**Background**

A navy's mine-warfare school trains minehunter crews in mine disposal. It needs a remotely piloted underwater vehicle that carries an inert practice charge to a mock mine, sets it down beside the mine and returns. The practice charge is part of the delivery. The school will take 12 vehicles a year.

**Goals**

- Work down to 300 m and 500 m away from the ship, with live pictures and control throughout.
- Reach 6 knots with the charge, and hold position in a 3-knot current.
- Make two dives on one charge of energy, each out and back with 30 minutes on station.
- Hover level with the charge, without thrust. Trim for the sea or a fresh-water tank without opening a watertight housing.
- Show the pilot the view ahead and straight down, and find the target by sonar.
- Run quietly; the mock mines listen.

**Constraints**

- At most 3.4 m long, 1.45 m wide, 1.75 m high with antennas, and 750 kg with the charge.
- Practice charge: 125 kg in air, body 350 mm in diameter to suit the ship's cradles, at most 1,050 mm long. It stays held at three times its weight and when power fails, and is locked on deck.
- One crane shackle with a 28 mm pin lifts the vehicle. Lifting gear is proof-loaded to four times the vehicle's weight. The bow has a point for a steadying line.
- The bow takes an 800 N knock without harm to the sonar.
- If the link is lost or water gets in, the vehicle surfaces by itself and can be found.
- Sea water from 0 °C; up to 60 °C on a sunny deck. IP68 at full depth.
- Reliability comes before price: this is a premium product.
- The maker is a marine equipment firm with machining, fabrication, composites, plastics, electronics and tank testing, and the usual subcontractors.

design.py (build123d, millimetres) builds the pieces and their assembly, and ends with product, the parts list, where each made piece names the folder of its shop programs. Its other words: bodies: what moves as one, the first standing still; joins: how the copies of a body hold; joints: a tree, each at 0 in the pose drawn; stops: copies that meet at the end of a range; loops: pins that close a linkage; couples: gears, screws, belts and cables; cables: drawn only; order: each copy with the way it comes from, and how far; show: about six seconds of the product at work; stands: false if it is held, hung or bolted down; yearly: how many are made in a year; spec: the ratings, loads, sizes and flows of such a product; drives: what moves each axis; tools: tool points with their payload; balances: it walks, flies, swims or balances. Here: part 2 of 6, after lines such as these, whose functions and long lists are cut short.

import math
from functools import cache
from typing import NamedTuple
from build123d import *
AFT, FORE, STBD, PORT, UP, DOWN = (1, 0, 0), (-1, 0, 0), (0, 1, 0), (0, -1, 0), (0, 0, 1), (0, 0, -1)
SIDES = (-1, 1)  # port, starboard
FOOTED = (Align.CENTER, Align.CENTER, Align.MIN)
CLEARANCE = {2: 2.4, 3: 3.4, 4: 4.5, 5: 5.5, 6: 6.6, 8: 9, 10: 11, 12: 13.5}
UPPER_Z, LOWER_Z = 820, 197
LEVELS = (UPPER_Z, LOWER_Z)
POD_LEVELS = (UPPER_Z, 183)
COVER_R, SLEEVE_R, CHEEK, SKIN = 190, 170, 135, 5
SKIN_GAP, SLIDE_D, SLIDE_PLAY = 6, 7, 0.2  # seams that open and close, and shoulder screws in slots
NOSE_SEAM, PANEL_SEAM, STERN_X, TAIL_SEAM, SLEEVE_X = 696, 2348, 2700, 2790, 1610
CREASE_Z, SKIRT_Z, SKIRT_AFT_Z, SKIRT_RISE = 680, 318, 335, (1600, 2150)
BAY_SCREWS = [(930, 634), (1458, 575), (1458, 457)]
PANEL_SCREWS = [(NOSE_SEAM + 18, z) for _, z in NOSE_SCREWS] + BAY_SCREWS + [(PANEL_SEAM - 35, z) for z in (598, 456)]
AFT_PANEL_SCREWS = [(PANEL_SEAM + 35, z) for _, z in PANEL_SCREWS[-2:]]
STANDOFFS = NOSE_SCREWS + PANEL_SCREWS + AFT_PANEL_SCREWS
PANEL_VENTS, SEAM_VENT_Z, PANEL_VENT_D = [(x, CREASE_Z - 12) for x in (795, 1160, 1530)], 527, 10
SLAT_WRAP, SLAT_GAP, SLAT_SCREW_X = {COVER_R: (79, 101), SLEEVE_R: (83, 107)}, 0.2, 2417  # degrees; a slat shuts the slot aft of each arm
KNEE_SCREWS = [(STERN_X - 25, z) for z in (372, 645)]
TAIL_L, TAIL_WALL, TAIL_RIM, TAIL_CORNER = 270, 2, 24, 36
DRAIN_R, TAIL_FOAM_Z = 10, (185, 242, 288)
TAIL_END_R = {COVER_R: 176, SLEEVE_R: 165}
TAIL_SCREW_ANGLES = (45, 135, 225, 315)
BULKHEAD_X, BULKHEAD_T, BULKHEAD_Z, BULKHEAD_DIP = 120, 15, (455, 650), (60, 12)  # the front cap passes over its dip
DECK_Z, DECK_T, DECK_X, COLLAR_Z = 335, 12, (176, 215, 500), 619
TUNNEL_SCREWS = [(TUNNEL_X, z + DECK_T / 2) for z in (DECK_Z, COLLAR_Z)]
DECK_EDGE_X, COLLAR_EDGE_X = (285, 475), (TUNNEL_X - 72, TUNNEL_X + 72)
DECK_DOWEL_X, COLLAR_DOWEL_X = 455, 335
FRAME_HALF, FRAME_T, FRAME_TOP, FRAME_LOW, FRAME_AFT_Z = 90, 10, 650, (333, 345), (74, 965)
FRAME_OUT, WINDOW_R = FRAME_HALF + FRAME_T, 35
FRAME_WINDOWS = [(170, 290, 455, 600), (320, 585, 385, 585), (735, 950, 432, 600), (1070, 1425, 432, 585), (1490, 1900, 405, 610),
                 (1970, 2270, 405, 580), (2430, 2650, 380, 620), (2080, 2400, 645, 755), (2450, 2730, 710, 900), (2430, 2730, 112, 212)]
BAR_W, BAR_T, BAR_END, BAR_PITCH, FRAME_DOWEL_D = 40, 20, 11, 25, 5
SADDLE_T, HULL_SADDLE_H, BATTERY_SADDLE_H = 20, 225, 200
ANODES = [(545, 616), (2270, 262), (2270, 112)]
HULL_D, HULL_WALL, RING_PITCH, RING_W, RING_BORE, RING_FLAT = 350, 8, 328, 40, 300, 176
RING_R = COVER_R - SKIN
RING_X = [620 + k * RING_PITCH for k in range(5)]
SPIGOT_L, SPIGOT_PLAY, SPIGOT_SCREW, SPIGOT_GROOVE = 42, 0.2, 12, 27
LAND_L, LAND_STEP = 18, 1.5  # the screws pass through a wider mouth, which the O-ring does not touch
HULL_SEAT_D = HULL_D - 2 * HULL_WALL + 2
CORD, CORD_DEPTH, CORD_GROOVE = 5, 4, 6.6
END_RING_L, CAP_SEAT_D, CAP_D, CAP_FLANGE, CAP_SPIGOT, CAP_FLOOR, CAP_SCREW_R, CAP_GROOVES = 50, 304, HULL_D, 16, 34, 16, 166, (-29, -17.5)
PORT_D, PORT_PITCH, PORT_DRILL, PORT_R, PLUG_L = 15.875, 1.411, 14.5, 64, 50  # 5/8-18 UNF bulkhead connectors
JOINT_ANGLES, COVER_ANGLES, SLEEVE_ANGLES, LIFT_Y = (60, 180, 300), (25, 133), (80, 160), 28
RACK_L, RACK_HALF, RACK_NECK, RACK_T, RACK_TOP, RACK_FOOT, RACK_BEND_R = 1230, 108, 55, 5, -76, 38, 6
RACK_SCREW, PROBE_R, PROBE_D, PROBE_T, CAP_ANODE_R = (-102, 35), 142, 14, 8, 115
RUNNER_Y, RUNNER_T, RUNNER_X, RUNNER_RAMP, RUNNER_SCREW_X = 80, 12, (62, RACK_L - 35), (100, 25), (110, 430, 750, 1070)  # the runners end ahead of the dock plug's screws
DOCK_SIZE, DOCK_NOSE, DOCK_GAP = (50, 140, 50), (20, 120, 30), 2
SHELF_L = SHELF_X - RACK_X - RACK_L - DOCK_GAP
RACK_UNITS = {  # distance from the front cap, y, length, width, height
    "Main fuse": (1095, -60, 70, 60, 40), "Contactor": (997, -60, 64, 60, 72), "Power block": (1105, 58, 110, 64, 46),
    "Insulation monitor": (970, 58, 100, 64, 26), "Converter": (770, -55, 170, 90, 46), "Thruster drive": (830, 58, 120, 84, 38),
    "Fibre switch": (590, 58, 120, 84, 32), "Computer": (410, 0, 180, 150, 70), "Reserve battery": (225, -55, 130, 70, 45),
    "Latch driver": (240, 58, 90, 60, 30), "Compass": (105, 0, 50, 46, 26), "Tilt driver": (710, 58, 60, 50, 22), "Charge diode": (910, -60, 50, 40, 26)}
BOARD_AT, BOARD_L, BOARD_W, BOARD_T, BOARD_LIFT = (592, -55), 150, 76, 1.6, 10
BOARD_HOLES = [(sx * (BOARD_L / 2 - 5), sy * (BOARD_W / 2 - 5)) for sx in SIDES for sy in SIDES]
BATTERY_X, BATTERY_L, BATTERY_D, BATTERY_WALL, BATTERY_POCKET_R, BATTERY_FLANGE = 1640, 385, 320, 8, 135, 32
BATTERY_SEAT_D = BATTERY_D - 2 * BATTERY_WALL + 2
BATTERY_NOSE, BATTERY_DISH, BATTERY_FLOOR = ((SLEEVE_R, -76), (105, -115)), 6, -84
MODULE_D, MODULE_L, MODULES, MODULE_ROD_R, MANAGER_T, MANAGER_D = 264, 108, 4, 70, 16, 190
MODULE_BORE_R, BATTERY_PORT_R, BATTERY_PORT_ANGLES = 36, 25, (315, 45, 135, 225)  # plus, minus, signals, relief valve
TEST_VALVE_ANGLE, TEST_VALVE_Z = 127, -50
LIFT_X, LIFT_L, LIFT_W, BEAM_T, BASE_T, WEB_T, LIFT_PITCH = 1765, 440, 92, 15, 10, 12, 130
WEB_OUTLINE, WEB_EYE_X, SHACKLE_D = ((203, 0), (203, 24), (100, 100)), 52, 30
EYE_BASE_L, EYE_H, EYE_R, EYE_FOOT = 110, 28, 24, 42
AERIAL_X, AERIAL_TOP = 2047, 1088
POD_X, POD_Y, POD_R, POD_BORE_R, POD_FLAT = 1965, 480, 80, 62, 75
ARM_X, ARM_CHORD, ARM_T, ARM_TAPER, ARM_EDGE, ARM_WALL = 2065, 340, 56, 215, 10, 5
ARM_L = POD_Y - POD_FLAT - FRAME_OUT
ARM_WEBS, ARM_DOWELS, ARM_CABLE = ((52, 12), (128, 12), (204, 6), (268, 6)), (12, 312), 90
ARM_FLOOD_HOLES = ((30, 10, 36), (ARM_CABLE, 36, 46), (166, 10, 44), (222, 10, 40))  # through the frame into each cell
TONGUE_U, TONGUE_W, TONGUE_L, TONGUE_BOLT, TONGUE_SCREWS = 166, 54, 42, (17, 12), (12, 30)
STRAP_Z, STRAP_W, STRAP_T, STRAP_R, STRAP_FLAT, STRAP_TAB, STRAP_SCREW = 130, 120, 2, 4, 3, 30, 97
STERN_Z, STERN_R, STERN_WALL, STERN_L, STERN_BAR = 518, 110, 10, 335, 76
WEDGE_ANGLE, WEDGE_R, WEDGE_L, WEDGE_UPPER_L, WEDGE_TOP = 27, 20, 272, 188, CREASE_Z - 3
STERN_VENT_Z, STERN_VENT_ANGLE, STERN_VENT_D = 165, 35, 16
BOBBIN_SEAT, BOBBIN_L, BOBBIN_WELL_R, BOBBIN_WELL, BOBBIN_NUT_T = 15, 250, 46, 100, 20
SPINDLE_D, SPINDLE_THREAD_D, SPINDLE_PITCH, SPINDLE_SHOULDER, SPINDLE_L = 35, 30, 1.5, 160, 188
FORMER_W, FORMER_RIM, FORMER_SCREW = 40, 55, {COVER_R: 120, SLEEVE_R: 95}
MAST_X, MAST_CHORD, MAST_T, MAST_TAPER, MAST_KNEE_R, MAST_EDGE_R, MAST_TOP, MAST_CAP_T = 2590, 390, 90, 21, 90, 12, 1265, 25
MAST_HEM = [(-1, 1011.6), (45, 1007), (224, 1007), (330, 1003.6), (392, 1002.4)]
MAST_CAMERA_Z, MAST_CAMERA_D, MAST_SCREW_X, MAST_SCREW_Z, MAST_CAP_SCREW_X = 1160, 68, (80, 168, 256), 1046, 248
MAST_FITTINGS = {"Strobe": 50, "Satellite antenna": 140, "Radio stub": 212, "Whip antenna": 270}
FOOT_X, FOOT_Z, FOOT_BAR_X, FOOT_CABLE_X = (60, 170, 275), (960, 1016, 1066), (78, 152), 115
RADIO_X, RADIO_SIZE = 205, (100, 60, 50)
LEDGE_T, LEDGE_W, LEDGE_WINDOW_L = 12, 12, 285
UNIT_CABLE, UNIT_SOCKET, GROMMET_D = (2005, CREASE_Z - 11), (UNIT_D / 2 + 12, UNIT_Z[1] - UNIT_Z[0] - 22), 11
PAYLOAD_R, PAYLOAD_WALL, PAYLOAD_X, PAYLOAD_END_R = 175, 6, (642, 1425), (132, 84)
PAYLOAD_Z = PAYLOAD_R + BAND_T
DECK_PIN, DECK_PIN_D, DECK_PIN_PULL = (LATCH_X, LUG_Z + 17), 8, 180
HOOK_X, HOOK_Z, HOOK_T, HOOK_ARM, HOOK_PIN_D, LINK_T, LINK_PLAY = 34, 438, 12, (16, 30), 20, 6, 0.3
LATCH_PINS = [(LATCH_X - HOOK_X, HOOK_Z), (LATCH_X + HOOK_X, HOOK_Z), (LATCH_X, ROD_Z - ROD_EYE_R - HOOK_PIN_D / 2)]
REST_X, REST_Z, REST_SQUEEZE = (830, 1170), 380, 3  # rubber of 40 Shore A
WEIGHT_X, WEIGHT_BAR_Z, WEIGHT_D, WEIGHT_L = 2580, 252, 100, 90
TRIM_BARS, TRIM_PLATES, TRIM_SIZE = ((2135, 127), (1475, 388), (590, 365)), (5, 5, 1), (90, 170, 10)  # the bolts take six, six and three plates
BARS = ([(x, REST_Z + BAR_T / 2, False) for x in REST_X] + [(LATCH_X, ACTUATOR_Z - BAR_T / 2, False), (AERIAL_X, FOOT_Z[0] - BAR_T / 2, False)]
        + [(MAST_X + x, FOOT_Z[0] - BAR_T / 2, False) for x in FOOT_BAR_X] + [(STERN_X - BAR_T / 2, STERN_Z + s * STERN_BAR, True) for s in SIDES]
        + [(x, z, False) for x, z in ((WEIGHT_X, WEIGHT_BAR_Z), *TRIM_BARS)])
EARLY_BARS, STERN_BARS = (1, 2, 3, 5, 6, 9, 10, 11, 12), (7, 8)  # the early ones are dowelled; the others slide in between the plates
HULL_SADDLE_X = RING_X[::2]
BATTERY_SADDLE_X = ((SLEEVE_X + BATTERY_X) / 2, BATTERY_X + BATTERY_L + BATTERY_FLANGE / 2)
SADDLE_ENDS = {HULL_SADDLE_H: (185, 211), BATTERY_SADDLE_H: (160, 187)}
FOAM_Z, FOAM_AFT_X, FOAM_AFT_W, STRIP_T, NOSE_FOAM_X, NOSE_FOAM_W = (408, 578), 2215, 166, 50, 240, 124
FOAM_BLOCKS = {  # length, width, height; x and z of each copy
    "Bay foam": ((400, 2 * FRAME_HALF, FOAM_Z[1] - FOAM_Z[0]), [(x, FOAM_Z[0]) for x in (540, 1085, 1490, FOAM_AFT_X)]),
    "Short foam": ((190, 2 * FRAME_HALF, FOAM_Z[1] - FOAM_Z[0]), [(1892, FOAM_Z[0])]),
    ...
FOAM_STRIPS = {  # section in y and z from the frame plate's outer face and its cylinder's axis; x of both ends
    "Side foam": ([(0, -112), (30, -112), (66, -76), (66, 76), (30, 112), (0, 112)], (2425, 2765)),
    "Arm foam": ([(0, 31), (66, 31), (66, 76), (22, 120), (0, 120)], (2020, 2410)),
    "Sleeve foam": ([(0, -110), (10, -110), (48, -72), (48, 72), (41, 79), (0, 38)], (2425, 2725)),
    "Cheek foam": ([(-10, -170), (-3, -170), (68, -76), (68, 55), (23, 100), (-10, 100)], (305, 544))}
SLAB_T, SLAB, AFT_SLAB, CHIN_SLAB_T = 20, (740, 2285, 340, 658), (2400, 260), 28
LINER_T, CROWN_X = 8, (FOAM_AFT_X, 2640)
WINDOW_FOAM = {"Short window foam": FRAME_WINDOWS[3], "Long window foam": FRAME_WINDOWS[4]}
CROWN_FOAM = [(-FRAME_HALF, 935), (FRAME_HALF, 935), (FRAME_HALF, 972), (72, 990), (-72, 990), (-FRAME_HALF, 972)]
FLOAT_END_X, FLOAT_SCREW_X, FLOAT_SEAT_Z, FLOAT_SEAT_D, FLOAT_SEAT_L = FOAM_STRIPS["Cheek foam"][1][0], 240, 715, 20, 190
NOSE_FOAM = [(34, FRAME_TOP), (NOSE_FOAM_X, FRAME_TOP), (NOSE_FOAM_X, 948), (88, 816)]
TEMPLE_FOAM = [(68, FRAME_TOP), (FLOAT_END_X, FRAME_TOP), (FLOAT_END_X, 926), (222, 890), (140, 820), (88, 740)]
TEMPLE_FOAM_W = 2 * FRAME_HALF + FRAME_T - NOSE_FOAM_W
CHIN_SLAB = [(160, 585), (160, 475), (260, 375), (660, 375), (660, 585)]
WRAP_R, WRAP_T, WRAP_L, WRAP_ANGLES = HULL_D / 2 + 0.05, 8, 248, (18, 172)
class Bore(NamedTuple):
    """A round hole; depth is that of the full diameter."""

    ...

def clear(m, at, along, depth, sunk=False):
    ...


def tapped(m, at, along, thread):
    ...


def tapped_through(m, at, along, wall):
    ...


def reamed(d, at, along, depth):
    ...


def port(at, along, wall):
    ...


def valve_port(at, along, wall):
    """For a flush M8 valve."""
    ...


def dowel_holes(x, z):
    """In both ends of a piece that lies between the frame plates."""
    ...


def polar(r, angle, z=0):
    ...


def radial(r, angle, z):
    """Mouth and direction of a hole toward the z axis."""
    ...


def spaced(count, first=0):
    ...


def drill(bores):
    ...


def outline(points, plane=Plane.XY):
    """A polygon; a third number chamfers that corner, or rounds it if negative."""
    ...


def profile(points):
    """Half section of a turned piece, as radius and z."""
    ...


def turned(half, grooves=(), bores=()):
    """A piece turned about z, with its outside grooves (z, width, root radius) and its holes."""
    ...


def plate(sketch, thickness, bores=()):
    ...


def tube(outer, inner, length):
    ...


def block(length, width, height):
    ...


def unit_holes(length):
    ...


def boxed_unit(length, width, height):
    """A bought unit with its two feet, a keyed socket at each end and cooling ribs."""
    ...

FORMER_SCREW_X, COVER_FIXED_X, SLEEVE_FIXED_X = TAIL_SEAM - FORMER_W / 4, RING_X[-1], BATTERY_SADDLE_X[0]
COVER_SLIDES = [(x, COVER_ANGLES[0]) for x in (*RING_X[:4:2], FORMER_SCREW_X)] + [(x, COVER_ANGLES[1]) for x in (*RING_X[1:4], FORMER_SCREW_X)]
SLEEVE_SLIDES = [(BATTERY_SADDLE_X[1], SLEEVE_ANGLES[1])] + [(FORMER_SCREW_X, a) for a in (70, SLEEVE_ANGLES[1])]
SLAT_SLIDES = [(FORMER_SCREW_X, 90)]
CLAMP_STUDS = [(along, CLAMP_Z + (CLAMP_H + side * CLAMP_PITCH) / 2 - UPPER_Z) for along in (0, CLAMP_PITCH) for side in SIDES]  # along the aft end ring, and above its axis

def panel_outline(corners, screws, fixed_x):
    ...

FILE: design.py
def forward_panel_outline(side):
    """The transponder's lead is laid into a keyhole to port; the deck pin goes in from starboard."""
    x0, x1 = NOSE_SEAM + SKIN_GAP - 1, PANEL_SEAM - SKIN_GAP / 2
    with BuildSketch() as panel:
        add(panel_outline([(x0, SKIRT_Z), (SKIRT_RISE[0], SKIRT_Z), (SKIRT_RISE[1], SKIRT_AFT_Z), (x1, SKIRT_AFT_Z), (x1, CREASE_Z), (x0, CREASE_Z)], PANEL_SCREWS, BAY_SCREWS[-1][0]))
        with Locations(*PANEL_VENTS):
            Circle(PANEL_VENT_D / 2, mode=Mode.SUBTRACT)
        with Locations(UNIT_CABLE if side < 0 else DECK_PIN):
            Circle(GROMMET_D / 2, mode=Mode.SUBTRACT)
            if side < 0:
                Rectangle(7, 20, align=(Align.CENTER, Align.MIN), mode=Mode.SUBTRACT)
    return panel.sketch


def aft_panel_outline():
    x0 = PANEL_SEAM + SKIN_GAP / 2
    return panel_outline([(x0, SKIRT_AFT_Z), (STERN_X, SKIRT_AFT_Z), (STERN_X, CREASE_Z), (x0, CREASE_Z)], AFT_PANEL_SCREWS, KNEE_SCREWS[0][0])


def make_forward_panel():
    return plate(forward_panel_outline(-1), SKIN)


def make_starboard_forward_panel():
    return plate(forward_panel_outline(1), SKIN)


def wedge_outline():
    """The part of an aft panel that turns in toward the stern, from the end of its bend; it forks round the bobbin tube, between both tails."""
    slope = math.sin(math.radians(WEDGE_ANGLE))
    middle = (CHEEK - SKIN - WEDGE_R * (1 - math.cos(math.radians(WEDGE_ANGLE)))) / slope
    with BuildSketch() as wedge:
        add(outline([(0, SKIRT_AFT_Z), (WEDGE_L, SKIRT_AFT_Z), (WEDGE_L, STERN_Z), (WEDGE_UPPER_L, STERN_Z), (WEDGE_UPPER_L, WEDGE_TOP), (0, WEDGE_TOP)]))
        for r, z in ((COVER_R, UPPER_Z), (STERN_R, STERN_Z), (SLEEVE_R, LOWER_Z)):
            with Locations((middle, z)):
                Ellipse((r + 1) / slope, r + 1, mode=Mode.SUBTRACT)
    return wedge.sketch


def knee_bores(side):
    return [clear(5, (x, z, 0 if side > 0 else SKIN), (0, 0, side), SKIN, sunk=True) for x, z in KNEE_SCREWS]


def aft_panel(side):
    knee = Axis((STERN_X, 0, SKIN + WEDGE_R), STBD)
    with BuildPart() as panel:
        extrude(aft_panel_outline(), SKIN, dir=UP)
        revolve(outline([(SKIRT_AFT_Z, 0), (WEDGE_TOP, 0), (WEDGE_TOP, SKIN), (SKIRT_AFT_Z, SKIN)], Plane.YZ.offset(STERN_X)), knee.reverse(), WEDGE_ANGLE)
        add(plate(Pos(STERN_X, 0) * wedge_outline(), SKIN).rotate(knee, -WEDGE_ANGLE))
        if side < 0:
            mirror(about=Plane.XY.offset(SKIN / 2), mode=Mode.REPLACE)
        drill(knee_bores(side))
    return panel.part


def make_port_aft_panel():
    return aft_panel(-1)


def make_starboard_aft_panel():
    return aft_panel(1)


def tail_room(r, inset):
    """Half section of a tail cone, from its flat end to its rim."""
    return profile([(DRAIN_R, inset), (TAIL_END_R[r] - inset, inset, inset - TAIL_CORNER), (r - inset, TAIL_L - TAIL_RIM, -200), (r - inset, TAIL_L), (DRAIN_R, TAIL_L)])


def tail_bores(r):
    return [clear(5, *radial(r, a, TAIL_L - FORMER_W / 4), TAIL_WALL) for a in TAIL_SCREW_ANGLES]


def tail_cone(r):
    with BuildPart() as cone:
        revolve(tail_room(r, 0), Axis.Z)
        revolve(tail_room(r, TAIL_WALL), Axis.Z, mode=Mode.SUBTRACT)
        drill(tail_bores(r))
    return cone.part


def make_upper_tail():
    return tail_cone(COVER_R)


def make_lower_tail():
    return tail_cone(SLEEVE_R)


def tail_foam_profile(r):
    """Its spigot fills the former."""
    inset, (cone, shoulder, length), spigot = TAIL_WALL + 0.1, TAIL_FOAM_Z, r - FORMER_RIM - 2
    wide = TAIL_END_R[r] - inset + (r - TAIL_END_R[r]) * cone / (TAIL_L - TAIL_RIM)
    return profile([(DRAIN_R, inset), (TAIL_END_R[r] - inset, inset, inset - TAIL_CORNER), (wide, cone), (wide, shoulder), (spigot, shoulder), (spigot, length, 3), (DRAIN_R, length)])


def make_upper_tail_foam():
    return turned(tail_foam_profile(COVER_R))


def make_lower_tail_foam():
    return turned(tail_foam_profile(SLEEVE_R))


def former_profile(r):
    return profile([(r - FORMER_RIM, 0, 1), (r - SKIN, 0, 1), (r - SKIN, FORMER_W / 2), (r - TAIL_WALL - 0.1, FORMER_W / 2), (r - TAIL_WALL - 0.1, FORMER_W, 1), (r - FORMER_RIM, FORMER_W, 1)])


def former_screws(r):
    return [clear(5, (sx * FORMER_SCREW[r], sy * (FRAME_HALF + FRAME_T / 2), FORMER_W), DOWN, FORMER_W) for sx in SIDES for sy in SIDES]


def former_bores(r):
    angles = [a for x, a in (COVER_SLIDES if r == COVER_R else SLEEVE_SLIDES) + SLAT_SLIDES if x == FORMER_SCREW_X]
    return (former_screws(r) + [tapped(5, *radial(r - SKIN, side * a, FORMER_W / 4), 14) for a in angles for side in SIDES]
            + [tapped(5, *radial(r - TAIL_WALL, a, 0.75 * FORMER_W), 14) for a in TAIL_SCREW_ANGLES])


def make_upper_former():
    return turned(former_profile(COVER_R), bores=former_bores(COVER_R))


def make_lower_former():
    return turned(former_profile(SLEEVE_R), bores=former_bores(SLEEVE_R))


# ---------------------------------------------------------------- stern cylinder and bobbin

MOUTH_T = 15
MOUTH_BORES = [clear(4, polar(STERN_R - STERN_WALL / 2, a, MOUTH_T), DOWN, MOUTH_T) for a in spaced(3)]
BOBBIN_TUBE_BORES = ([tapped(4, (*b.at[:2], STERN_L), DOWN, 12) for b in MOUTH_BORES]
                     + [Bore(*radial(STERN_R, a, z), STERN_VENT_D, STERN_WALL + 1) for a, z in ((180, 40), (180, 280), (STERN_VENT_ANGLE, STERN_VENT_Z), (-STERN_VENT_ANGLE, STERN_VENT_Z))])
SPINDLE_SEAT, BOBBIN_NUT_BORE = [Bore((0, 0, 0), UP, SPINDLE_THREAD_D - SPINDLE_PITCH, t + 7, SPINDLE_THREAD_D, t + 3, SPINDLE_PITCH) for t in (BOBBIN_SEAT, BOBBIN_NUT_T)]
BOBBIN_PLATE_BORES = [tapped_through(6, (sx * STERN_BAR, sy * BAR_PITCH, 0), UP, BOBBIN_SEAT) for sx in SIDES for sy in SIDES] + [SPINDLE_SEAT]
SPINDLE_PORTS = [port((0, 0, 0), UP, 28), port((0, 0, SPINDLE_L), DOWN, 28)]
SPINDLE_RELIEFS = [(z, 3.15, SPINDLE_THREAD_D / 2 - 1.1) for z in (BOBBIN_SEAT - 3.15, SPINDLE_SHOULDER)]
SPINDLE_THREADS = [(0, SPINDLE_RELIEFS[0][0]), (SPINDLE_L, sum(SPINDLE_RELIEFS[1][:2]))]
BOBBIN_NUT_Z = BOBBIN_SEAT + BOBBIN_L - BOBBIN_WELL


def make_bobbin_tube():
    with BuildPart() as piece:
        add(tube(2 * STERN_R, 2 * (STERN_R - STERN_WALL), STERN_L))
        drill(BOBBIN_TUBE_BORES)
    return piece.part


def bobbin_plate_outline():
    with BuildSketch() as disc:
        Circle(STERN_R - STERN_WALL - 0.1)
    return disc.sketch


def make_bobbin_plate():
    return plate(bobbin_plate_outline(), BOBBIN_SEAT, BOBBIN_PLATE_BORES)


def bell_mouth_profile():
    spigot = STERN_R - STERN_WALL - 0.4
    return profile([(10, -4, -6), (60, -14), (spigot, -14, 1), (spigot, 0), (STERN_R, 0), (STERN_R, MOUTH_T, 0.8), (10, MOUTH_T, -12)])


def make_bell_mouth():
    return turned(bell_mouth_profile(), bores=MOUTH_BORES)


def make_bobbin():
    """Former with 1,500 m of 1.5 mm fibre cable, which peels off over the smaller, aft flange. Its inner end has a plug, and lies in the well, clear of the running fibre."""
    bore, floor = SPINDLE_D / 2 + 0.25, BOBBIN_L - BOBBIN_WELL
    return turned(profile([(bore, 0, 1), (95, 0), (95, 8), (84, 8), (78, BOBBIN_L - 10), (84, BOBBIN_L - 10, -3), (84, BOBBIN_L, -5), (BOBBIN_WELL_R, BOBBIN_L, -3), (BOBBIN_WELL_R, floor), (bore, floor)]))


def spindle_profile():
    crest, body, bore = SPINDLE_THREAD_D / 2, SPINDLE_D / 2, PORT_DRILL / 2
    return profile([(bore, 0), (crest, 0, 1.2), (crest, BOBBIN_SEAT), (body, BOBBIN_SEAT, 0.3), (body, SPINDLE_SHOULDER, 1), (crest, SPINDLE_SHOULDER), (crest, SPINDLE_L, 1.2), (bore, SPINDLE_L)])


def make_bobbin_spindle():
    """A dry tube with an optical connector in each end; their pigtails are spliced inside it. It is screwed into the plate with strong thread locker."""
    return turned(spindle_profile(), SPINDLE_RELIEFS, SPINDLE_PORTS)


def bobbin_nut_outline():
    with BuildSketch() as wings:
        Circle(23)
        SlotOverall(76, 16)
        fillet([v for v in wings.vertices() if 20 < abs(v.X) < 23 and abs(v.Y) > 1], 5)
    return wings.sketch


def make_bobbin_nut():
    return plate(bobbin_nut_outline(), BOBBIN_NUT_T, [BOBBIN_NUT_BORE])


# ---------------------------------------------------------------- mast


def mast_outline(inset=0):
    half, edge, taper = MAST_T / 2 - inset, MAST_EDGE_R - inset, math.radians(MAST_TAPER)
    tip = MAST_CHORD - MAST_EDGE_R + edge / math.sin(taper)
    side = [(MAST_T / 2, half), (tip - half / math.tan(taper), half, inset - MAST_KNEE_R)]
    with BuildSketch() as section:
        add(outline(side + [(tip, 0, -edge)] + [(x, -y, *r) for x, y, *r in side[::-1]]))
        with BuildLine():
            nose = CenterArc((MAST_T / 2, 0), half, 90, 180)
            Line(nose @ 1, nose @ 0)
        make_face()
    return section.sketch


MAST_SCREWS = [(x, MAST_SCREW_Z) for x in MAST_SCREW_X] + [(MAST_CAP_SCREW_X, MAST_TOP - MAST_CAP_T / 2)]
MAST_BORES = [clear(6, (x, side * MAST_T / 2, z), (0, -side, 0), SKIN) for side in SIDES for x, z in MAST_SCREWS]
MAST_WINDOW = Bore((-1, 0, MAST_CAMERA_Z), AFT, MAST_CAMERA_D + 0.2, 30, flat=True)
MAST_ROOM = MAST_T / 2 - SKIN - 0.25
MAST_CAP_BORES = ([tapped_through(12, (x, 0, MAST_CAP_T), DOWN, MAST_CAP_T) for x in MAST_FITTINGS.values()]
                  + [tapped(6, (MAST_CAP_SCREW_X, side * MAST_ROOM, MAST_CAP_T / 2), (0, -side, 0), 16) for side in SIDES])
FOOT_BORES = ([tapped(6, (x, MAST_SCREW_Z, z), way, 16) for x in MAST_SCREW_X for z, way in ((0, UP), (2 * MAST_ROOM, DOWN))]
              + [tapped(6, (x, FOOT_Z[0], MAST_ROOM + side * BAR_PITCH), STBD, 18) for x in FOOT_BAR_X for side in SIDES]
              + [tapped(4, (RADIO_X + dx, FOOT_Z[2], MAST_ROOM), PORT, 11) for dx, _ in unit_holes(RADIO_SIZE[0])]
              + [Bore((FOOT_CABLE_X, FOOT_Z[0], MAST_ROOM), STBD, 25, FOOT_Z[2] - FOOT_Z[0] + 1)])


def make_mast():
    with BuildPart() as mast:
        for inset, mode in ((0, Mode.ADD), (SKIN, Mode.SUBTRACT)):
            extrude(Plane.XY.offset(MAST_TOP) * mast_outline(inset), MAST_TOP - UPPER_Z, dir=DOWN, mode=mode)
        extrude(outline([*MAST_HEM, (MAST_HEM[-1][0], 0), (MAST_HEM[0][0], 0)], Plane.XZ), MAST_T, both=True, mode=Mode.SUBTRACT)
        drill([*MAST_BORES, MAST_WINDOW])
    return mast.part


def mast_cap_outline():
    return mast_outline(MAST_T / 2 - MAST_ROOM)


def make_mast_cap():
    return plate(mast_cap_outline(), MAST_CAP_T, MAST_CAP_BORES)


def ledge_outline():
    """It is bonded into the mast, and carries the cap all round."""
    with BuildSketch() as ledge:
        add(mast_outline(SKIN + 0.1))
        with Locations((SKIN + LEDGE_W + LEDGE_WINDOW_L / 2, 0)):
            SlotOverall(LEDGE_WINDOW_L, MAST_T - 2 * (SKIN + LEDGE_W), mode=Mode.SUBTRACT)
    return ledge.sketch


def make_mast_ledge():
    return plate(ledge_outline(), LEDGE_T)


def mast_foot_outline():
    (x0, x1, x2), (z0, z1, z2) = FOOT_X, FOOT_Z
    return outline([(x0, z0, -3), (x1, z0, -3), (x1, z1, -11), (x2, z1, -3), (x2, z2, -3), (x0, z2, -3)])


def make_mast_foot():
    return plate(mast_foot_outline(), 2 * MAST_ROOM, FOOT_BORES)


def mast_fitting(body):
    return turned(profile([(0, -MAST_CAP_T), (6, -MAST_CAP_T, 1), (6, 0), *body, (0, body[-1][1])]))


def make_strobe():
    return mast_fitting([(17, 0), (17, 5), (15, 5), (15, 25), (17, 25), (17, 44, -3)])


def make_satellite_antenna():
    return mast_fitting([(30, 0), (38, 8), (38, 38, -16)])


def make_radio_stub():
    return mast_fitting([(16, 0), (16, 68, -12)])


def make_whip_antenna():
    return mast_fitting([(11, 0), (11, 14), (7, 18), (5.5, 300, -4)])


def make_mast_camera():
    r = MAST_CAMERA_D / 2
    return turned(profile([(0, 3), (14, 3), (16, 0), (r - 10, 0, -10), (r, 12), (r, 46), (22, 50), (22, 80), (0, 80)]))


def make_aerial():
    top = AERIAL_TOP - FOOT_Z[0]
    return turned(profile([(0, -30), (6, -30, 1), (6, 0), (11, 0), (11, 16), (4, 22), (4, top, -3), (0, top)]))


# ---------------------------------------------------------------- frame


def bar_ends(x, z, on_edge):
    return [(x, z + s * BAR_END) if on_edge else (x + s * BAR_END, z) for s in SIDES]


BAR_SCREWS = [point for bar in BARS for point in bar_ends(*bar)]
HULL_SADDLE_SCREWS = [(x, UPPER_Z - h) for x in HULL_SADDLE_X for h in SADDLE_ENDS[HULL_SADDLE_H]]
BATTERY_SADDLE_SCREWS = [(x, LOWER_Z + h) for x in BATTERY_SADDLE_X for h in SADDLE_ENDS[BATTERY_SADDLE_H]]
BULKHEAD_EDGE_Z = (BULKHEAD_Z[0] + 45, BULKHEAD_Z[1] - 45)
NOSE_FRAME_SCREWS = ([(BULKHEAD_X + BULKHEAD_T / 2, z) for z in BULKHEAD_EDGE_Z] + [(x, DECK_Z + DECK_T / 2) for x in DECK_EDGE_X]
                     + [(x, COLLAR_Z + DECK_T / 2) for x in COLLAR_EDGE_X])
ARM_SCREWS = [(ARM_X + u, z) for z in POD_LEVELS for u, _ in ARM_WEBS]
ROOT_DOWELS = [(ARM_X + u, z) for z in POD_LEVELS for u in ARM_DOWELS]
FRAME_DOWELS = ([BARS[n - 1][:2] for n in EARLY_BARS]
                + [(BULKHEAD_X + BULKHEAD_T / 2, sum(BULKHEAD_Z) / 2), (DECK_DOWEL_X, DECK_Z + DECK_T / 2), (COLLAR_DOWEL_X, COLLAR_Z + DECK_T / 2)])
FORMER_X, SLAT_STANDOFFS = TAIL_SEAM - FORMER_W / 2, [(SLAT_SCREW_X, z) for z in LEVELS]
FRAME_BORES = ([clear(m, (x, z, FRAME_T), DOWN, FRAME_T) for m, points in (
    (8, BAR_SCREWS + HULL_SADDLE_SCREWS + BATTERY_SADDLE_SCREWS + [DECK_PIN]), (6, NOSE_FRAME_SCREWS + TUNNEL_SCREWS)) for x, z in points]
    + [tapped_through(m, (x, z, FRAME_T), DOWN, FRAME_T) for m, points in ((10, STANDOFFS + ARM_SCREWS), (8, ANODES), (5, KNEE_SCREWS + SLAT_STANDOFFS)) for x, z in points]
    + [reamed(d, (x, z, FRAME_T), DOWN, FRAME_T + 2) for d, points in ((8, ROOT_DOWELS), (FRAME_DOWEL_D, FRAME_DOWELS), (HOOK_PIN_D, LATCH_PINS)) for x, z in points]
    + [tapped(5, (FLOAT_SCREW_X, FRAME_TOP, FRAME_T / 2), PORT, 17)]
    + [tapped(5, (FORMER_X, z + s * FORMER_SCREW[r], FRAME_T / 2), FORE, 17) for r, z in ((COVER_R, UPPER_Z), (SLEEVE_R, LOWER_Z)) for s in SIDES])


def window_outline(window, play=0):
    x0, x1, z0, z1 = window
    with BuildSketch() as opening:
        with Locations(((x0 + x1) / 2, (z0 + z1) / 2)):
            RectangleRounded(x1 - x0 - 2 * play, z1 - z0 - 2 * play, WINDOW_R - play)
    return opening.sketch


def frame_outline():
    (low, high), front, battery_end = FRAME_AFT_Z, BULKHEAD_X - 6, BATTERY_X + BATTERY_L + BATTERY_FLANGE + 3
    with BuildSketch() as side:
        add(outline([(front, FRAME_TOP, -8), (front, 465, -15), (170, 412, -15), (258, 412, -8), (272, 327, -6), (520, 327), (540, FRAME_LOW[0]),
                     (1480, FRAME_LOW[0]), (1500, FRAME_LOW[1]), (battery_end, FRAME_LOW[1], -3), (battery_end, low, -15), (FORMER_X, low), (FORMER_X, 328), (STERN_X, 328, -3), (STERN_X, 665, -3),
                     (FORMER_X, 665), (FORMER_X, high), (2018, high, -8), (2018, FRAME_TOP, -8)]))
        add([window_outline(window) for window in FRAME_WINDOWS], mode=Mode.SUBTRACT)
        for u, width, height in ARM_FLOOD_HOLES:
            with Locations(*[(ARM_X + u, z) for z in POD_LEVELS]):
                SlotOverall(height, width, rotation=90, mode=Mode.SUBTRACT)
    return side.sketch


def make_frame_plate():
    return plate(frame_outline(), FRAME_T, FRAME_BORES)


BAR_END_BORES = [tapped(8, (s * BAR_END, side * FRAME_HALF, 0), (0, -side, 0), 18) for side in SIDES for s in SIDES] + dowel_holes(0, 0)
BAR_BORES = BAR_END_BORES + [clear(6, (0, side * BAR_PITCH, BAR_T / 2), DOWN, BAR_T) for side in SIDES] + [clear(12, (0, 0, BAR_T / 2), DOWN, BAR_T)]
TRIM_BAR_BORES = BAR_END_BORES + [tapped_through(12, (0, 0, BAR_T / 2), DOWN, BAR_T)]


def frame_bar(bores):
    with BuildPart() as bar:
        Box(BAR_W, 2 * FRAME_HALF, BAR_T)
        drill(bores)
    return bar.part


def make_cross_bar():
    return frame_bar(BAR_BORES)


def make_trim_bar():
    """Its bolt is locked in it, so that one spanner from below changes the plates."""
    return frame_bar(TRIM_BAR_BORES)


def saddle_outline(r, h):
    """About the axis of the housing that it carries; its back lies at x = h."""
    with BuildSketch() as saddle:
        with Locations((h / 2, 0)):
            Rectangle(h, 2 * FRAME_HALF)
        Circle(r, mode=Mode.SUBTRACT)
        fillet(saddle.vertices().group_by(Axis.X)[0], 2)
    return saddle.sketch


def saddle_screws(h):
    return [clear(8, (h, side * BAR_PITCH, SADDLE_T / 2), FORE, 44) for side in SIDES]


def saddle_bores(h):
    return saddle_screws(h) + [tapped(8, (x, side * FRAME_HALF, SADDLE_T / 2), (0, -side, 0), 18) for x in SADDLE_ENDS[h] for side in SIDES]


def make_hull_saddle():
    return plate(saddle_outline(RING_R, HULL_SADDLE_H), SADDLE_T, saddle_bores(HULL_SADDLE_H))


def make_battery_saddle():
    return plate(saddle_outline(SLEEVE_R - SKIN, BATTERY_SADDLE_H), SADDLE_T, saddle_bores(BATTERY_SADDLE_H))


def rest_outline():
    with BuildSketch() as pad:
        with Locations(((REST_Z - PAYLOAD_Z) / 2, 0)):
            Rectangle(REST_Z - PAYLOAD_Z, 140)
        Circle(PAYLOAD_R - REST_SQUEEZE, mode=Mode.SUBTRACT)
        fillet(pad.vertices().group_by(Axis.X)[0], 3)
    return pad.sketch


def make_payload_rest():
    return plate(rest_outline(), BAR_T)


def make_drop_weight():
    return turned(profile([(0, -WEIGHT_L - 60), (WEIGHT_D / 2, -WEIGHT_L - 60, -8), (WEIGHT_D / 2, -60, -8), (16, -60), (16, 0), (6, 0), (6, 30, 1), (0, 30)]))


def make_trim_weight():
    with BuildPart() as weight:
        Box(*TRIM_SIZE, align=FOOTED)
        drill([clear(12, (0, 0, 0), UP, TRIM_SIZE[2])])
    return weight.part


def make_bay_foam():
    return block(*FOAM_BLOCKS["Bay foam"][0])


def make_short_foam():
    return block(*FOAM_BLOCKS["Short foam"][0])


def make_strip_foam():
    return block(*FOAM_BLOCKS["Strip foam"][0])


def make_short_strip_foam():
    return block(*FOAM_BLOCKS["Short strip foam"][0])


def make_upper_foam():
    return block(*FOAM_BLOCKS["Upper foam"][0])


def make_lower_foam():
    return block(*FOAM_BLOCKS["Lower foam"][0])


def make_sonar_foam():
    return block(*FOAM_BLOCKS["Sonar foam"][0])


def make_tunnel_foam():
    return block(*FOAM_BLOCKS["Tunnel foam"][0])


def make_crown_foam():
    return plate(outline(CROWN_FOAM), CROWN_X[1] - CROWN_X[0])


def make_stern_foam():
    return block(*FOAM_BLOCKS["Stern foam"][0])


def make_nose_foam():
    return plate(outline(NOSE_FOAM), NOSE_FOAM_W)


def make_core_foam():
    return block(*FOAM_BLOCKS["Core foam"][0])


# Nose, core, temple and cheek foam are bonded into one float, which two screws hold on the frame. Their sleeves keep the screws' pull off the foam.
FLOAT_SLEEVE = (8, 5.3, FLOAT_SEAT_Z - FRAME_TOP)
FLOAT_SCREW = clear(5, (FLOAT_SCREW_X, FRAME_TOP, TEMPLE_FOAM_W / 2), STBD, FLOAT_SLEEVE[2])._replace(d=FLOAT_SLEEVE[0] + 0.5)
FLOAT_SEAT = Bore((FLOAT_SCREW_X, FLOAT_SEAT_Z + FLOAT_SEAT_L, TEMPLE_FOAM_W / 2), PORT, FLOAT_SEAT_D, FLOAT_SEAT_L, flat=True)


def make_temple_foam():
    return plate(outline(TEMPLE_FOAM), TEMPLE_FOAM_W, [FLOAT_SEAT, FLOAT_SCREW])


def foam_strip(name):
    section, (x0, x1) = FOAM_STRIPS[name]
    return plate(outline(section), x1 - x0)


def make_side_foam():
    return foam_strip("Side foam")


def make_arm_foam():
    return foam_strip("Arm foam")


def make_sleeve_foam():
    return foam_strip("Sleeve foam")


def make_cheek_foam():
    return foam_strip("Cheek foam")


def make_chin_foam():
    return plate(outline(CHIN_SLAB), CHIN_SLAB_T)

def window_foam_outline(name):
    return window_outline(WINDOW_FOAM[name], play=0.5)


def make_short_window_foam():
    return plate(window_foam_outline("Short window foam"), FRAME_T)


def make_long_window_foam():
    return plate(window_foam_outline("Long window foam"), FRAME_T)


def make_aft_panel_foam():
    return block(AFT_SLAB[1], SLAB_T, SLAB[3] - SLAB[2])


def make_hull_foam():
    """It lies round a hull section, between its joint screws."""
    with BuildPart() as wrap:
        revolve(profile([(WRAP_R, 0), (WRAP_R + WRAP_T, 0), (WRAP_R + WRAP_T, WRAP_L), (WRAP_R, WRAP_L)]), Axis.Z, WRAP_ANGLES[1] - WRAP_ANGLES[0])
    return wrap.part


def panel_foam_outline():
    x0, x1, z0, z1 = SLAB
    with BuildSketch() as slab:
        add(outline([(x0, z0, -10), (x1, z0, -10), (x1, z1, -10), (x0, z1, -10)]))
        with Locations(*BAY_SCREWS[1:], DECK_PIN):
            Circle(14, mode=Mode.SUBTRACT)
        with Locations((BAY_SCREWS[0][0], z1)):
            SlotOverall(70, 30, rotation=90, mode=Mode.SUBTRACT)
    return slab.sketch


def make_panel_foam():
    return plate(panel_foam_outline(), SLAB_T)


def liner_outline():
    """It lies on a frame plate, round the screw heads and standoffs."""
    x0, x1, z0, z1 = SLAB[0], sum(AFT_SLAB), SLAB[2], FRAME_TOP
    with BuildSketch() as liner:
        add(outline([(x0, z0, -10), (x1, z0, -10), (x1, z1, -10), (x0, z1, -10)]))
        for d, points in ((17, BAR_SCREWS + HULL_SADDLE_SCREWS + BATTERY_SADDLE_SCREWS + [DECK_PIN]), (22, STANDOFFS), (27, LATCH_PINS)):
            with Locations(*[(x, z) for x, z in points if x0 < x < x1 and z0 < z < z1]):
                Circle(d / 2, mode=Mode.SUBTRACT)
    return liner.sketch


def make_liner_foam():
    return plate(liner_outline(), LINER_T)


# ---------------------------------------------------------------- pressure hull and battery housing


def section_profile(d, wall, length):
    """At each end of the tube a wide mouth takes the screws; a 15 degree ramp leads from it to the seal bore."""
    bore, seat_r, deep = d / 2 - wall, d / 2 - wall + 1, SPIGOT_L + 2
    end = [(d / 2, 0, 0.5), (seat_r + LAND_STEP, 0, 0.8), (seat_r + LAND_STEP, LAND_L + 0.5), (seat_r, LAND_L + 6), (seat_r, deep), (bore, deep + 2)]
    return profile(end + [(r, length - z, *c) for r, z, *c in end[::-1]])


def section_bores(d, wall, length):
    return [clear(6, *radial(d / 2, a, z), wall, sunk=True) for z in (SPIGOT_SCREW, length - SPIGOT_SCREW) for a in JOINT_ANGLES]


def spigot_groove(seat_d, shoulder, way):
    middle = shoulder + way * (SPIGOT_GROOVE + CORD_GROOVE / 2)
    return (middle - CORD_GROOVE / 2, CORD_GROOVE, seat_d / 2 - CORD_DEPTH)


def spigot_bores(seat_d, shoulder, way):
    return [tapped(6, *radial(seat_d / 2 + LAND_STEP, a, shoulder + way * SPIGOT_SCREW), 12) for a in JOINT_ANGLES]


def spigot_side(seat_d, shoulder, way):
    """From its tip over the land to its shoulder."""
    r, land = (seat_d - SPIGOT_PLAY) / 2, seat_d / 2 + LAND_STEP - SPIGOT_PLAY
    return [(r, shoulder + way * SPIGOT_L, 1.5), (r, shoulder + way * LAND_L), (land, shoulder + way * LAND_L, 0.8), (land, shoulder)]


SECTION = (HULL_D, HULL_WALL, RING_PITCH - RING_W)
BATTERY_TUBE = (BATTERY_D, BATTERY_WALL, BATTERY_L)
RING_GROOVES = [spigot_groove(HULL_SEAT_D, way * RING_W / 2, way) for way in SIDES]
RING_BORES = ([tapped(12, (RING_FLAT, side * LIFT_Y, 0), FORE, 18) for side in SIDES] + [tapped(8, (-RING_R, side * BAR_PITCH, 0), AFT, 18) for side in SIDES]
              + [tapped(5, *radial(RING_R, side * a, 0), 14) for a in COVER_ANGLES for side in SIDES] + spigot_bores(HULL_SEAT_D, -RING_W / 2, -1))
MID_RING_BORES = RING_BORES + spigot_bores(HULL_SEAT_D, RING_W / 2, 1)
END_RING_BORES = (RING_BORES + [tapped(8, polar(CAP_SCREW_R, a, END_RING_L), DOWN, 17) for a in spaced(12, 15)]
                  + [tapped(8, (up, math.sqrt(RING_R ** 2 - up ** 2), along), PORT, 16) for along, up in CLAMP_STUDS])
CAP_SCREWS = [clear(8, polar(CAP_SCREW_R, a, CAP_FLANGE), DOWN, CAP_FLANGE) for a in spaced(12, 15)]
CAP_PORTS = [port(polar(PORT_R, a, CAP_FLANGE), DOWN, CAP_FLANGE + CAP_FLOOR) for a in spaced(10, 18)]
CENTRE_PORT = port((0, 0, CAP_FLANGE), DOWN, CAP_FLANGE + CAP_FLOOR)
CAP_ANODE, CAP_PROBE = tapped(8, (-CAP_ANODE_R, 0, CAP_FLANGE), DOWN, 12), tapped(3, (-PROBE_R, 0, -CAP_SPIGOT), UP, 10)
CAP_BORES = CAP_SCREWS + CAP_PORTS + [CENTRE_PORT, CAP_ANODE, CAP_PROBE] + [tapped(6, (RACK_SCREW[0], side * RACK_SCREW[1], -CAP_FLOOR), UP, 13) for side in SIDES]
HULL_CAP_GROOVES = [(z, CORD_GROOVE, CAP_SEAT_D / 2 - CORD_DEPTH) for z in CAP_GROOVES]


def make_hull_section():
    return turned(section_profile(*SECTION), bores=section_bores(*SECTION))


def ring_half():
    return [(RING_BORE / 2, -RING_W / 2 - SPIGOT_L, 1.5), *spigot_side(HULL_SEAT_D, -RING_W / 2, -1), (RING_R, -RING_W / 2, 0.5)]


def mid_ring_profile():
    return profile(ring_half() + [(r, -z, *c) for r, z, *c in ring_half()[::-1]])


def end_ring_profile():
    seat_r, floor = CAP_SEAT_D / 2, END_RING_L - CAP_SPIGOT - 2
    return profile(ring_half() + [(RING_R, END_RING_L, 0.5), (seat_r + 2, END_RING_L), (seat_r, END_RING_L - 7.5), (seat_r, floor), (RING_BORE / 2, floor - 2)])


def hull_ring(half, grooves, bores):
    with BuildPart() as ring:
        add(turned(half, grooves))
        with Locations((RING_FLAT, 0, 0)):
            Box(20, 200, 200, align=(Align.MIN, Align.CENTER, Align.CENTER), mode=Mode.SUBTRACT)
        drill(bores)
    return ring.part


def make_hull_ring():
    return hull_ring(mid_ring_profile(), RING_GROOVES, MID_RING_BORES)


def make_end_ring():
    return hull_ring(end_ring_profile(), RING_GROOVES[:1], END_RING_BORES)


def hull_cap_profile():
    spigot = (CAP_SEAT_D - SPIGOT_PLAY) / 2
    return profile([(0, -CAP_FLOOR), (135, -CAP_FLOOR, -3), (135, -CAP_SPIGOT, 1), (spigot, -CAP_SPIGOT, 1.5), (spigot, 0), (CAP_D / 2, 0, 0.5), (CAP_D / 2, CAP_FLANGE, 1), (0, CAP_FLANGE)])


def make_hull_cap():
    return turned(hull_cap_profile(), HULL_CAP_GROOVES, CAP_BORES)


def make_battery_tube():
    return turned(section_profile(*BATTERY_TUBE), bores=section_bores(*BATTERY_TUBE))


def battery_saddle_holes(z):
    return [tapped(8, (SLEEVE_R - SKIN, side * BAR_PITCH, z), FORE, 18) for side in SIDES]


BATTERY_GROOVE = spigot_groove(BATTERY_SEAT_D, 0, 1)
BATTERY_SPIGOT = [(BATTERY_POCKET_R, SPIGOT_L, 1), *spigot_side(BATTERY_SEAT_D, 0, 1), (SLEEVE_R - SKIN, 0, 0.5)]
TEST_PORT = valve_port(*radial(SLEEVE_R, TEST_VALVE_ANGLE, TEST_VALVE_Z), SLEEVE_R - BATTERY_POCKET_R)
BATTERY_NOSE_BORES = (spigot_bores(BATTERY_SEAT_D, 0, 1) + battery_saddle_holes(BATTERY_SADDLE_X[0] - BATTERY_X) + [TEST_PORT]
                      + [tapped(5, *radial(SLEEVE_R - SKIN, side * a, BATTERY_SADDLE_X[0] - BATTERY_X), 14) for a in SLEEVE_ANGLES for side in SIDES])
BATTERY_PORTS = [port(polar(BATTERY_PORT_R, a, -BATTERY_FLANGE), UP, BATTERY_FLANGE) for a in BATTERY_PORT_ANGLES]
BATTERY_ANODE, BATTERY_PROBE = tapped(8, (-CAP_ANODE_R, 0, -BATTERY_FLANGE), UP, 12), tapped(3, (-PROBE_R, 0, SPIGOT_L), DOWN, 10)
BATTERY_CAP_BORES = (spigot_bores(BATTERY_SEAT_D, 0, 1) + battery_saddle_holes(-BATTERY_FLANGE / 2) + BATTERY_PORTS + [BATTERY_ANODE, BATTERY_PROBE]
                     + [tapped(5, *radial(SLEEVE_R - SKIN, side * SLEEVE_ANGLES[1], -BATTERY_FLANGE / 2), 14) for side in SIDES]
                     + [tapped(8, (0, side * MODULE_ROD_R, 0), DOWN, 14) for side in SIDES])


def battery_nose_profile():
    step, (shoulder, face) = SLEEVE_X - BATTERY_X, BATTERY_NOSE
    return profile([*BATTERY_SPIGOT, (SLEEVE_R - SKIN, step), (SLEEVE_R, step, 0.5), (*shoulder, -25), (*face, -6), (face[0] - 12, face[1]), (face[0] - 22, face[1] + BATTERY_DISH),
                    (0, face[1] + BATTERY_DISH), (0, BATTERY_FLOOR), (112, BATTERY_FLOOR), (BATTERY_POCKET_R, -66)])


def make_battery_nose():
    return turned(battery_nose_profile(), [BATTERY_GROOVE], BATTERY_NOSE_BORES)


def battery_cap_profile():
    return profile([*BATTERY_SPIGOT, (SLEEVE_R - SKIN, -BATTERY_FLANGE, 1), (0, -BATTERY_FLANGE), (0, 0), (BATTERY_POCKET_R, 0, -1.5)])


def make_battery_cap():
    return turned(battery_cap_profile(), [BATTERY_GROOVE], BATTERY_CAP_BORES)


def battery_disc(d, length):
    return turned(profile([(MODULE_BORE_R, 0), (d / 2, 0, 4), (d / 2, length, 4), (MODULE_BORE_R, length)]), bores=[clear(8, (0, side * MODULE_ROD_R, 0), UP, length) for side in SIDES])


def make_battery_module():
    return battery_disc(MODULE_D, MODULE_L)


def make_battery_manager():
    return battery_disc(MANAGER_D, MANAGER_T)


# The rack hangs on the front cap and the dock's shelf on the aft cap. Each is drawn from the face of its foot: x into the hull, z up from the top of its deck.
DOCK_X = [length - DOCK_SIZE[0] / 2 for length in (RACK_L, SHELF_L)]
DOCK_SCREWS = [(y, x) for x, y in unit_holes(DOCK_SIZE[1])]
RACK_UNIT_SCREWS = [(x + dx, y) for x, y, length, _, _ in RACK_UNITS.values() for dx, _ in unit_holes(length)] + [(DOCK_X[0], y) for _, y in DOCK_SCREWS]
RACK_BOARD_SCREWS = [(BOARD_AT[0] + dx, BOARD_AT[1] + dy) for dx, dy in BOARD_HOLES]
RACK_FOOT_BORES = [clear(6, (RACK_T, side * RACK_SCREW[1], RACK_SCREW[0] - RACK_TOP), FORE, RACK_T) for side in SIDES]
RUNNER_SCREWS = [clear(5, (x, side * RUNNER_Y, 0), DOWN, RACK_T, sunk=True) for side in SIDES for x in RUNNER_SCREW_X]
RACK_BORES = (RACK_FOOT_BORES + RUNNER_SCREWS + [tapped_through(4, (x, y, 0), DOWN, RACK_T) for x, y in RACK_UNIT_SCREWS]
              + [tapped_through(3, (x, y, 0), DOWN, RACK_T) for x, y in RACK_BOARD_SCREWS])
SHELF_BORES = RACK_FOOT_BORES + [tapped_through(4, (DOCK_X[1], y, 0), DOWN, RACK_T) for _, y in DOCK_SCREWS]
RUNNER_BORES = [tapped(5, (x, 0, RUNNER_T / 2), PORT, 17) for x in RUNNER_SCREW_X]


def rack_plan(length, start=0):
    half = [(start, RACK_NECK), (40, RACK_NECK, -5), (60, RACK_HALF, -10), (length, RACK_HALF, -20)]
    return outline(half + [(x, -y, *r) for x, y, *r in half[::-1]])


def footed_deck(length, bores):
    with BuildPart() as deck:
        for inset, mode in ((0, Mode.ADD), (RACK_T, Mode.SUBTRACT)):
            side = outline([(inset, -RACK_FOOT), (inset, -inset, inset - RACK_T - RACK_BEND_R), (length, -inset), (length, -RACK_FOOT)], Plane.XZ)
            extrude(side, RACK_HALF + 1, both=True, mode=mode)
        extrude(rack_plan(length), RACK_FOOT + 1, both=True, mode=Mode.INTERSECT)
        drill(bores)
    return deck.part


def make_rack_deck():
    return footed_deck(RACK_L, RACK_BORES)


def make_dock_shelf():
    return footed_deck(SHELF_L, SHELF_BORES)


def dock_half(male):
    """It mates along x. The socket's insert floats 2 mm, and the plug's tapered nose leads it."""
    (length, width, height), (reach, nose_w, nose_h) = DOCK_SIZE, DOCK_NOSE
    with BuildPart() as half:
        with BuildSketch():
            RectangleRounded(length, width, 4)
        extrude(amount=height)
        with BuildSketch():
            RectangleRounded(0.6 * length, width + 24, 4)
            with Locations(*DOCK_SCREWS):
                Circle(CLEARANCE[4] / 2, mode=Mode.SUBTRACT)
        extrude(amount=3)
        with BuildSketch(Plane.YZ.offset(length / 2)):
            with Locations((0, height / 2)):
                RectangleRounded(nose_w + 0.4 * (not male), nose_h + 0.4 * (not male), 6)
        if male:
            extrude(amount=reach)
            chamfer(half.edges().group_by(Axis.X)[-1], 3)
        else:
            extrude(amount=-reach, mode=Mode.SUBTRACT)
    return half.part


def make_dock_plug():
    return dock_half(male=True)


def make_dock_socket():
    return dock_half(male=False)


def runner_outline():
    """It hangs under the deck and slides in the rings' bores; its ramp is higher than the step from a section onto a ring."""
    (x0, x1), (run, rise) = RUNNER_X, RUNNER_RAMP
    depth = math.sqrt((RING_BORE / 2 - 0.3) ** 2 - (RUNNER_Y + RUNNER_T / 2) ** 2) + RACK_TOP - RACK_T
    return outline([(x0, 0), (x0, -depth, -10), (x1 - run, -depth, -100), (x1, rise - depth, -5), (x1, 0)])


def make_rack_runner():
    return plate(runner_outline(), RUNNER_T, RUNNER_BORES)


def rack_unit(name):
    return boxed_unit(*RACK_UNITS[name][2:])


def make_safety_board():
    with BuildPart() as board:
        with BuildSketch():
            Rectangle(BOARD_L, BOARD_W)
            with Locations(*BOARD_HOLES):
                Circle(1.6, mode=Mode.SUBTRACT)
        extrude(amount=BOARD_T)
    return board.part


# ---------------------------------------------------------------- lifting parts

LIFT_BOLTS = [((k - 1.5) * LIFT_PITCH, side * LIFT_Y) for k in range(4) for side in SIDES]
BEAM_SCREWS = [clear(12, (x - LIFT_X, side * LIFT_Y, BEAM_T), DOWN, BEAM_T, sunk=True) for x in RING_X[-2:] for side in SIDES]
BEAM_BORES = BEAM_SCREWS + [tapped_through(12, (x, y, BEAM_T), DOWN, BEAM_T) for x, y in LIFT_BOLTS]
EYE_BORES = [clear(12, (0, side * LIFT_Y, BEAM_T), DOWN, BEAM_T) for side in SIDES]


def lift_outline(length=LIFT_L, holes=()):
    with BuildSketch() as base:
        RectangleRounded(length, LIFT_W, 6)
        if holes:
            with Locations(*holes):
                Circle(CLEARANCE[12] / 2, mode=Mode.SUBTRACT)
    return base.sketch


def make_lift_beam():
    return plate(lift_outline(), BEAM_T, BEAM_BORES)


def make_lift_base():
    return plate(lift_outline(holes=LIFT_BOLTS), BASE_T)


def lift_web_outline():
    foot, knee, top = WEB_OUTLINE
    with BuildSketch() as web:
        add(outline([foot, (*knee, -15), (*top, -15), (-top[0], top[1], -15), (-knee[0], knee[1], -15), (-foot[0], 0)]))
        for x in (-WEB_EYE_X, WEB_EYE_X):
            add(outline([(x - 22, -1), (x + 22, -1), (x + 29, 22, -40), (x, 122, -SHACKLE_D / 2), (x - 29, 22, -40)]), mode=Mode.SUBTRACT)
    return web.sketch


def make_lift_web():
    return plate(lift_web_outline(), WEB_T)


def make_eye_base():
    return plate(lift_outline(EYE_BASE_L), BEAM_T, EYE_BORES)


def eye_outline():
    with BuildSketch() as eye:
        with BuildLine():
            crown = CenterArc((0, EYE_H), EYE_R, 25, 130)
            Polyline(crown @ 1, (-EYE_FOOT + 4, 4), (-EYE_FOOT + 4, 0), (EYE_FOOT - 4, 0), (EYE_FOOT - 4, 4), crown @ 0)
        make_face()
        with Locations((0, EYE_H - 2)):
            Circle(SHACKLE_D / 2, mode=Mode.SUBTRACT)
    return eye.sketch


def make_forward_eye():
    return plate(eye_outline(), BASE_T)


# ---------------------------------------------------------------- arms and pods

ARM_STRAP_BORES = [tapped(6, (u, side * ARM_T / 2, POD_Y - STRAP_SCREW - FRAME_OUT), (0, -side, 0), 16) for u, _ in ARM_WEBS[:2] for side in SIDES]
ARM_TONGUE_BORES = [clear(6, (TONGUE_U, side * ARM_T / 2, ARM_L - z), (0, -side, 0), ARM_WALL, sunk=True) for z in TONGUE_SCREWS for side in SIDES]
ARM_BORES = ARM_STRAP_BORES + ARM_TONGUE_BORES + [reamed(8, (ARM_DOWELS[0], 0, 0), UP, 13)] + [reamed(8, (u, 0, ARM_L), DOWN, 13) for u in ARM_DOWELS]
ROOT_SLOT = Plane((ARM_DOWELS[1], 0, 0), x_dir=AFT, z_dir=DOWN)
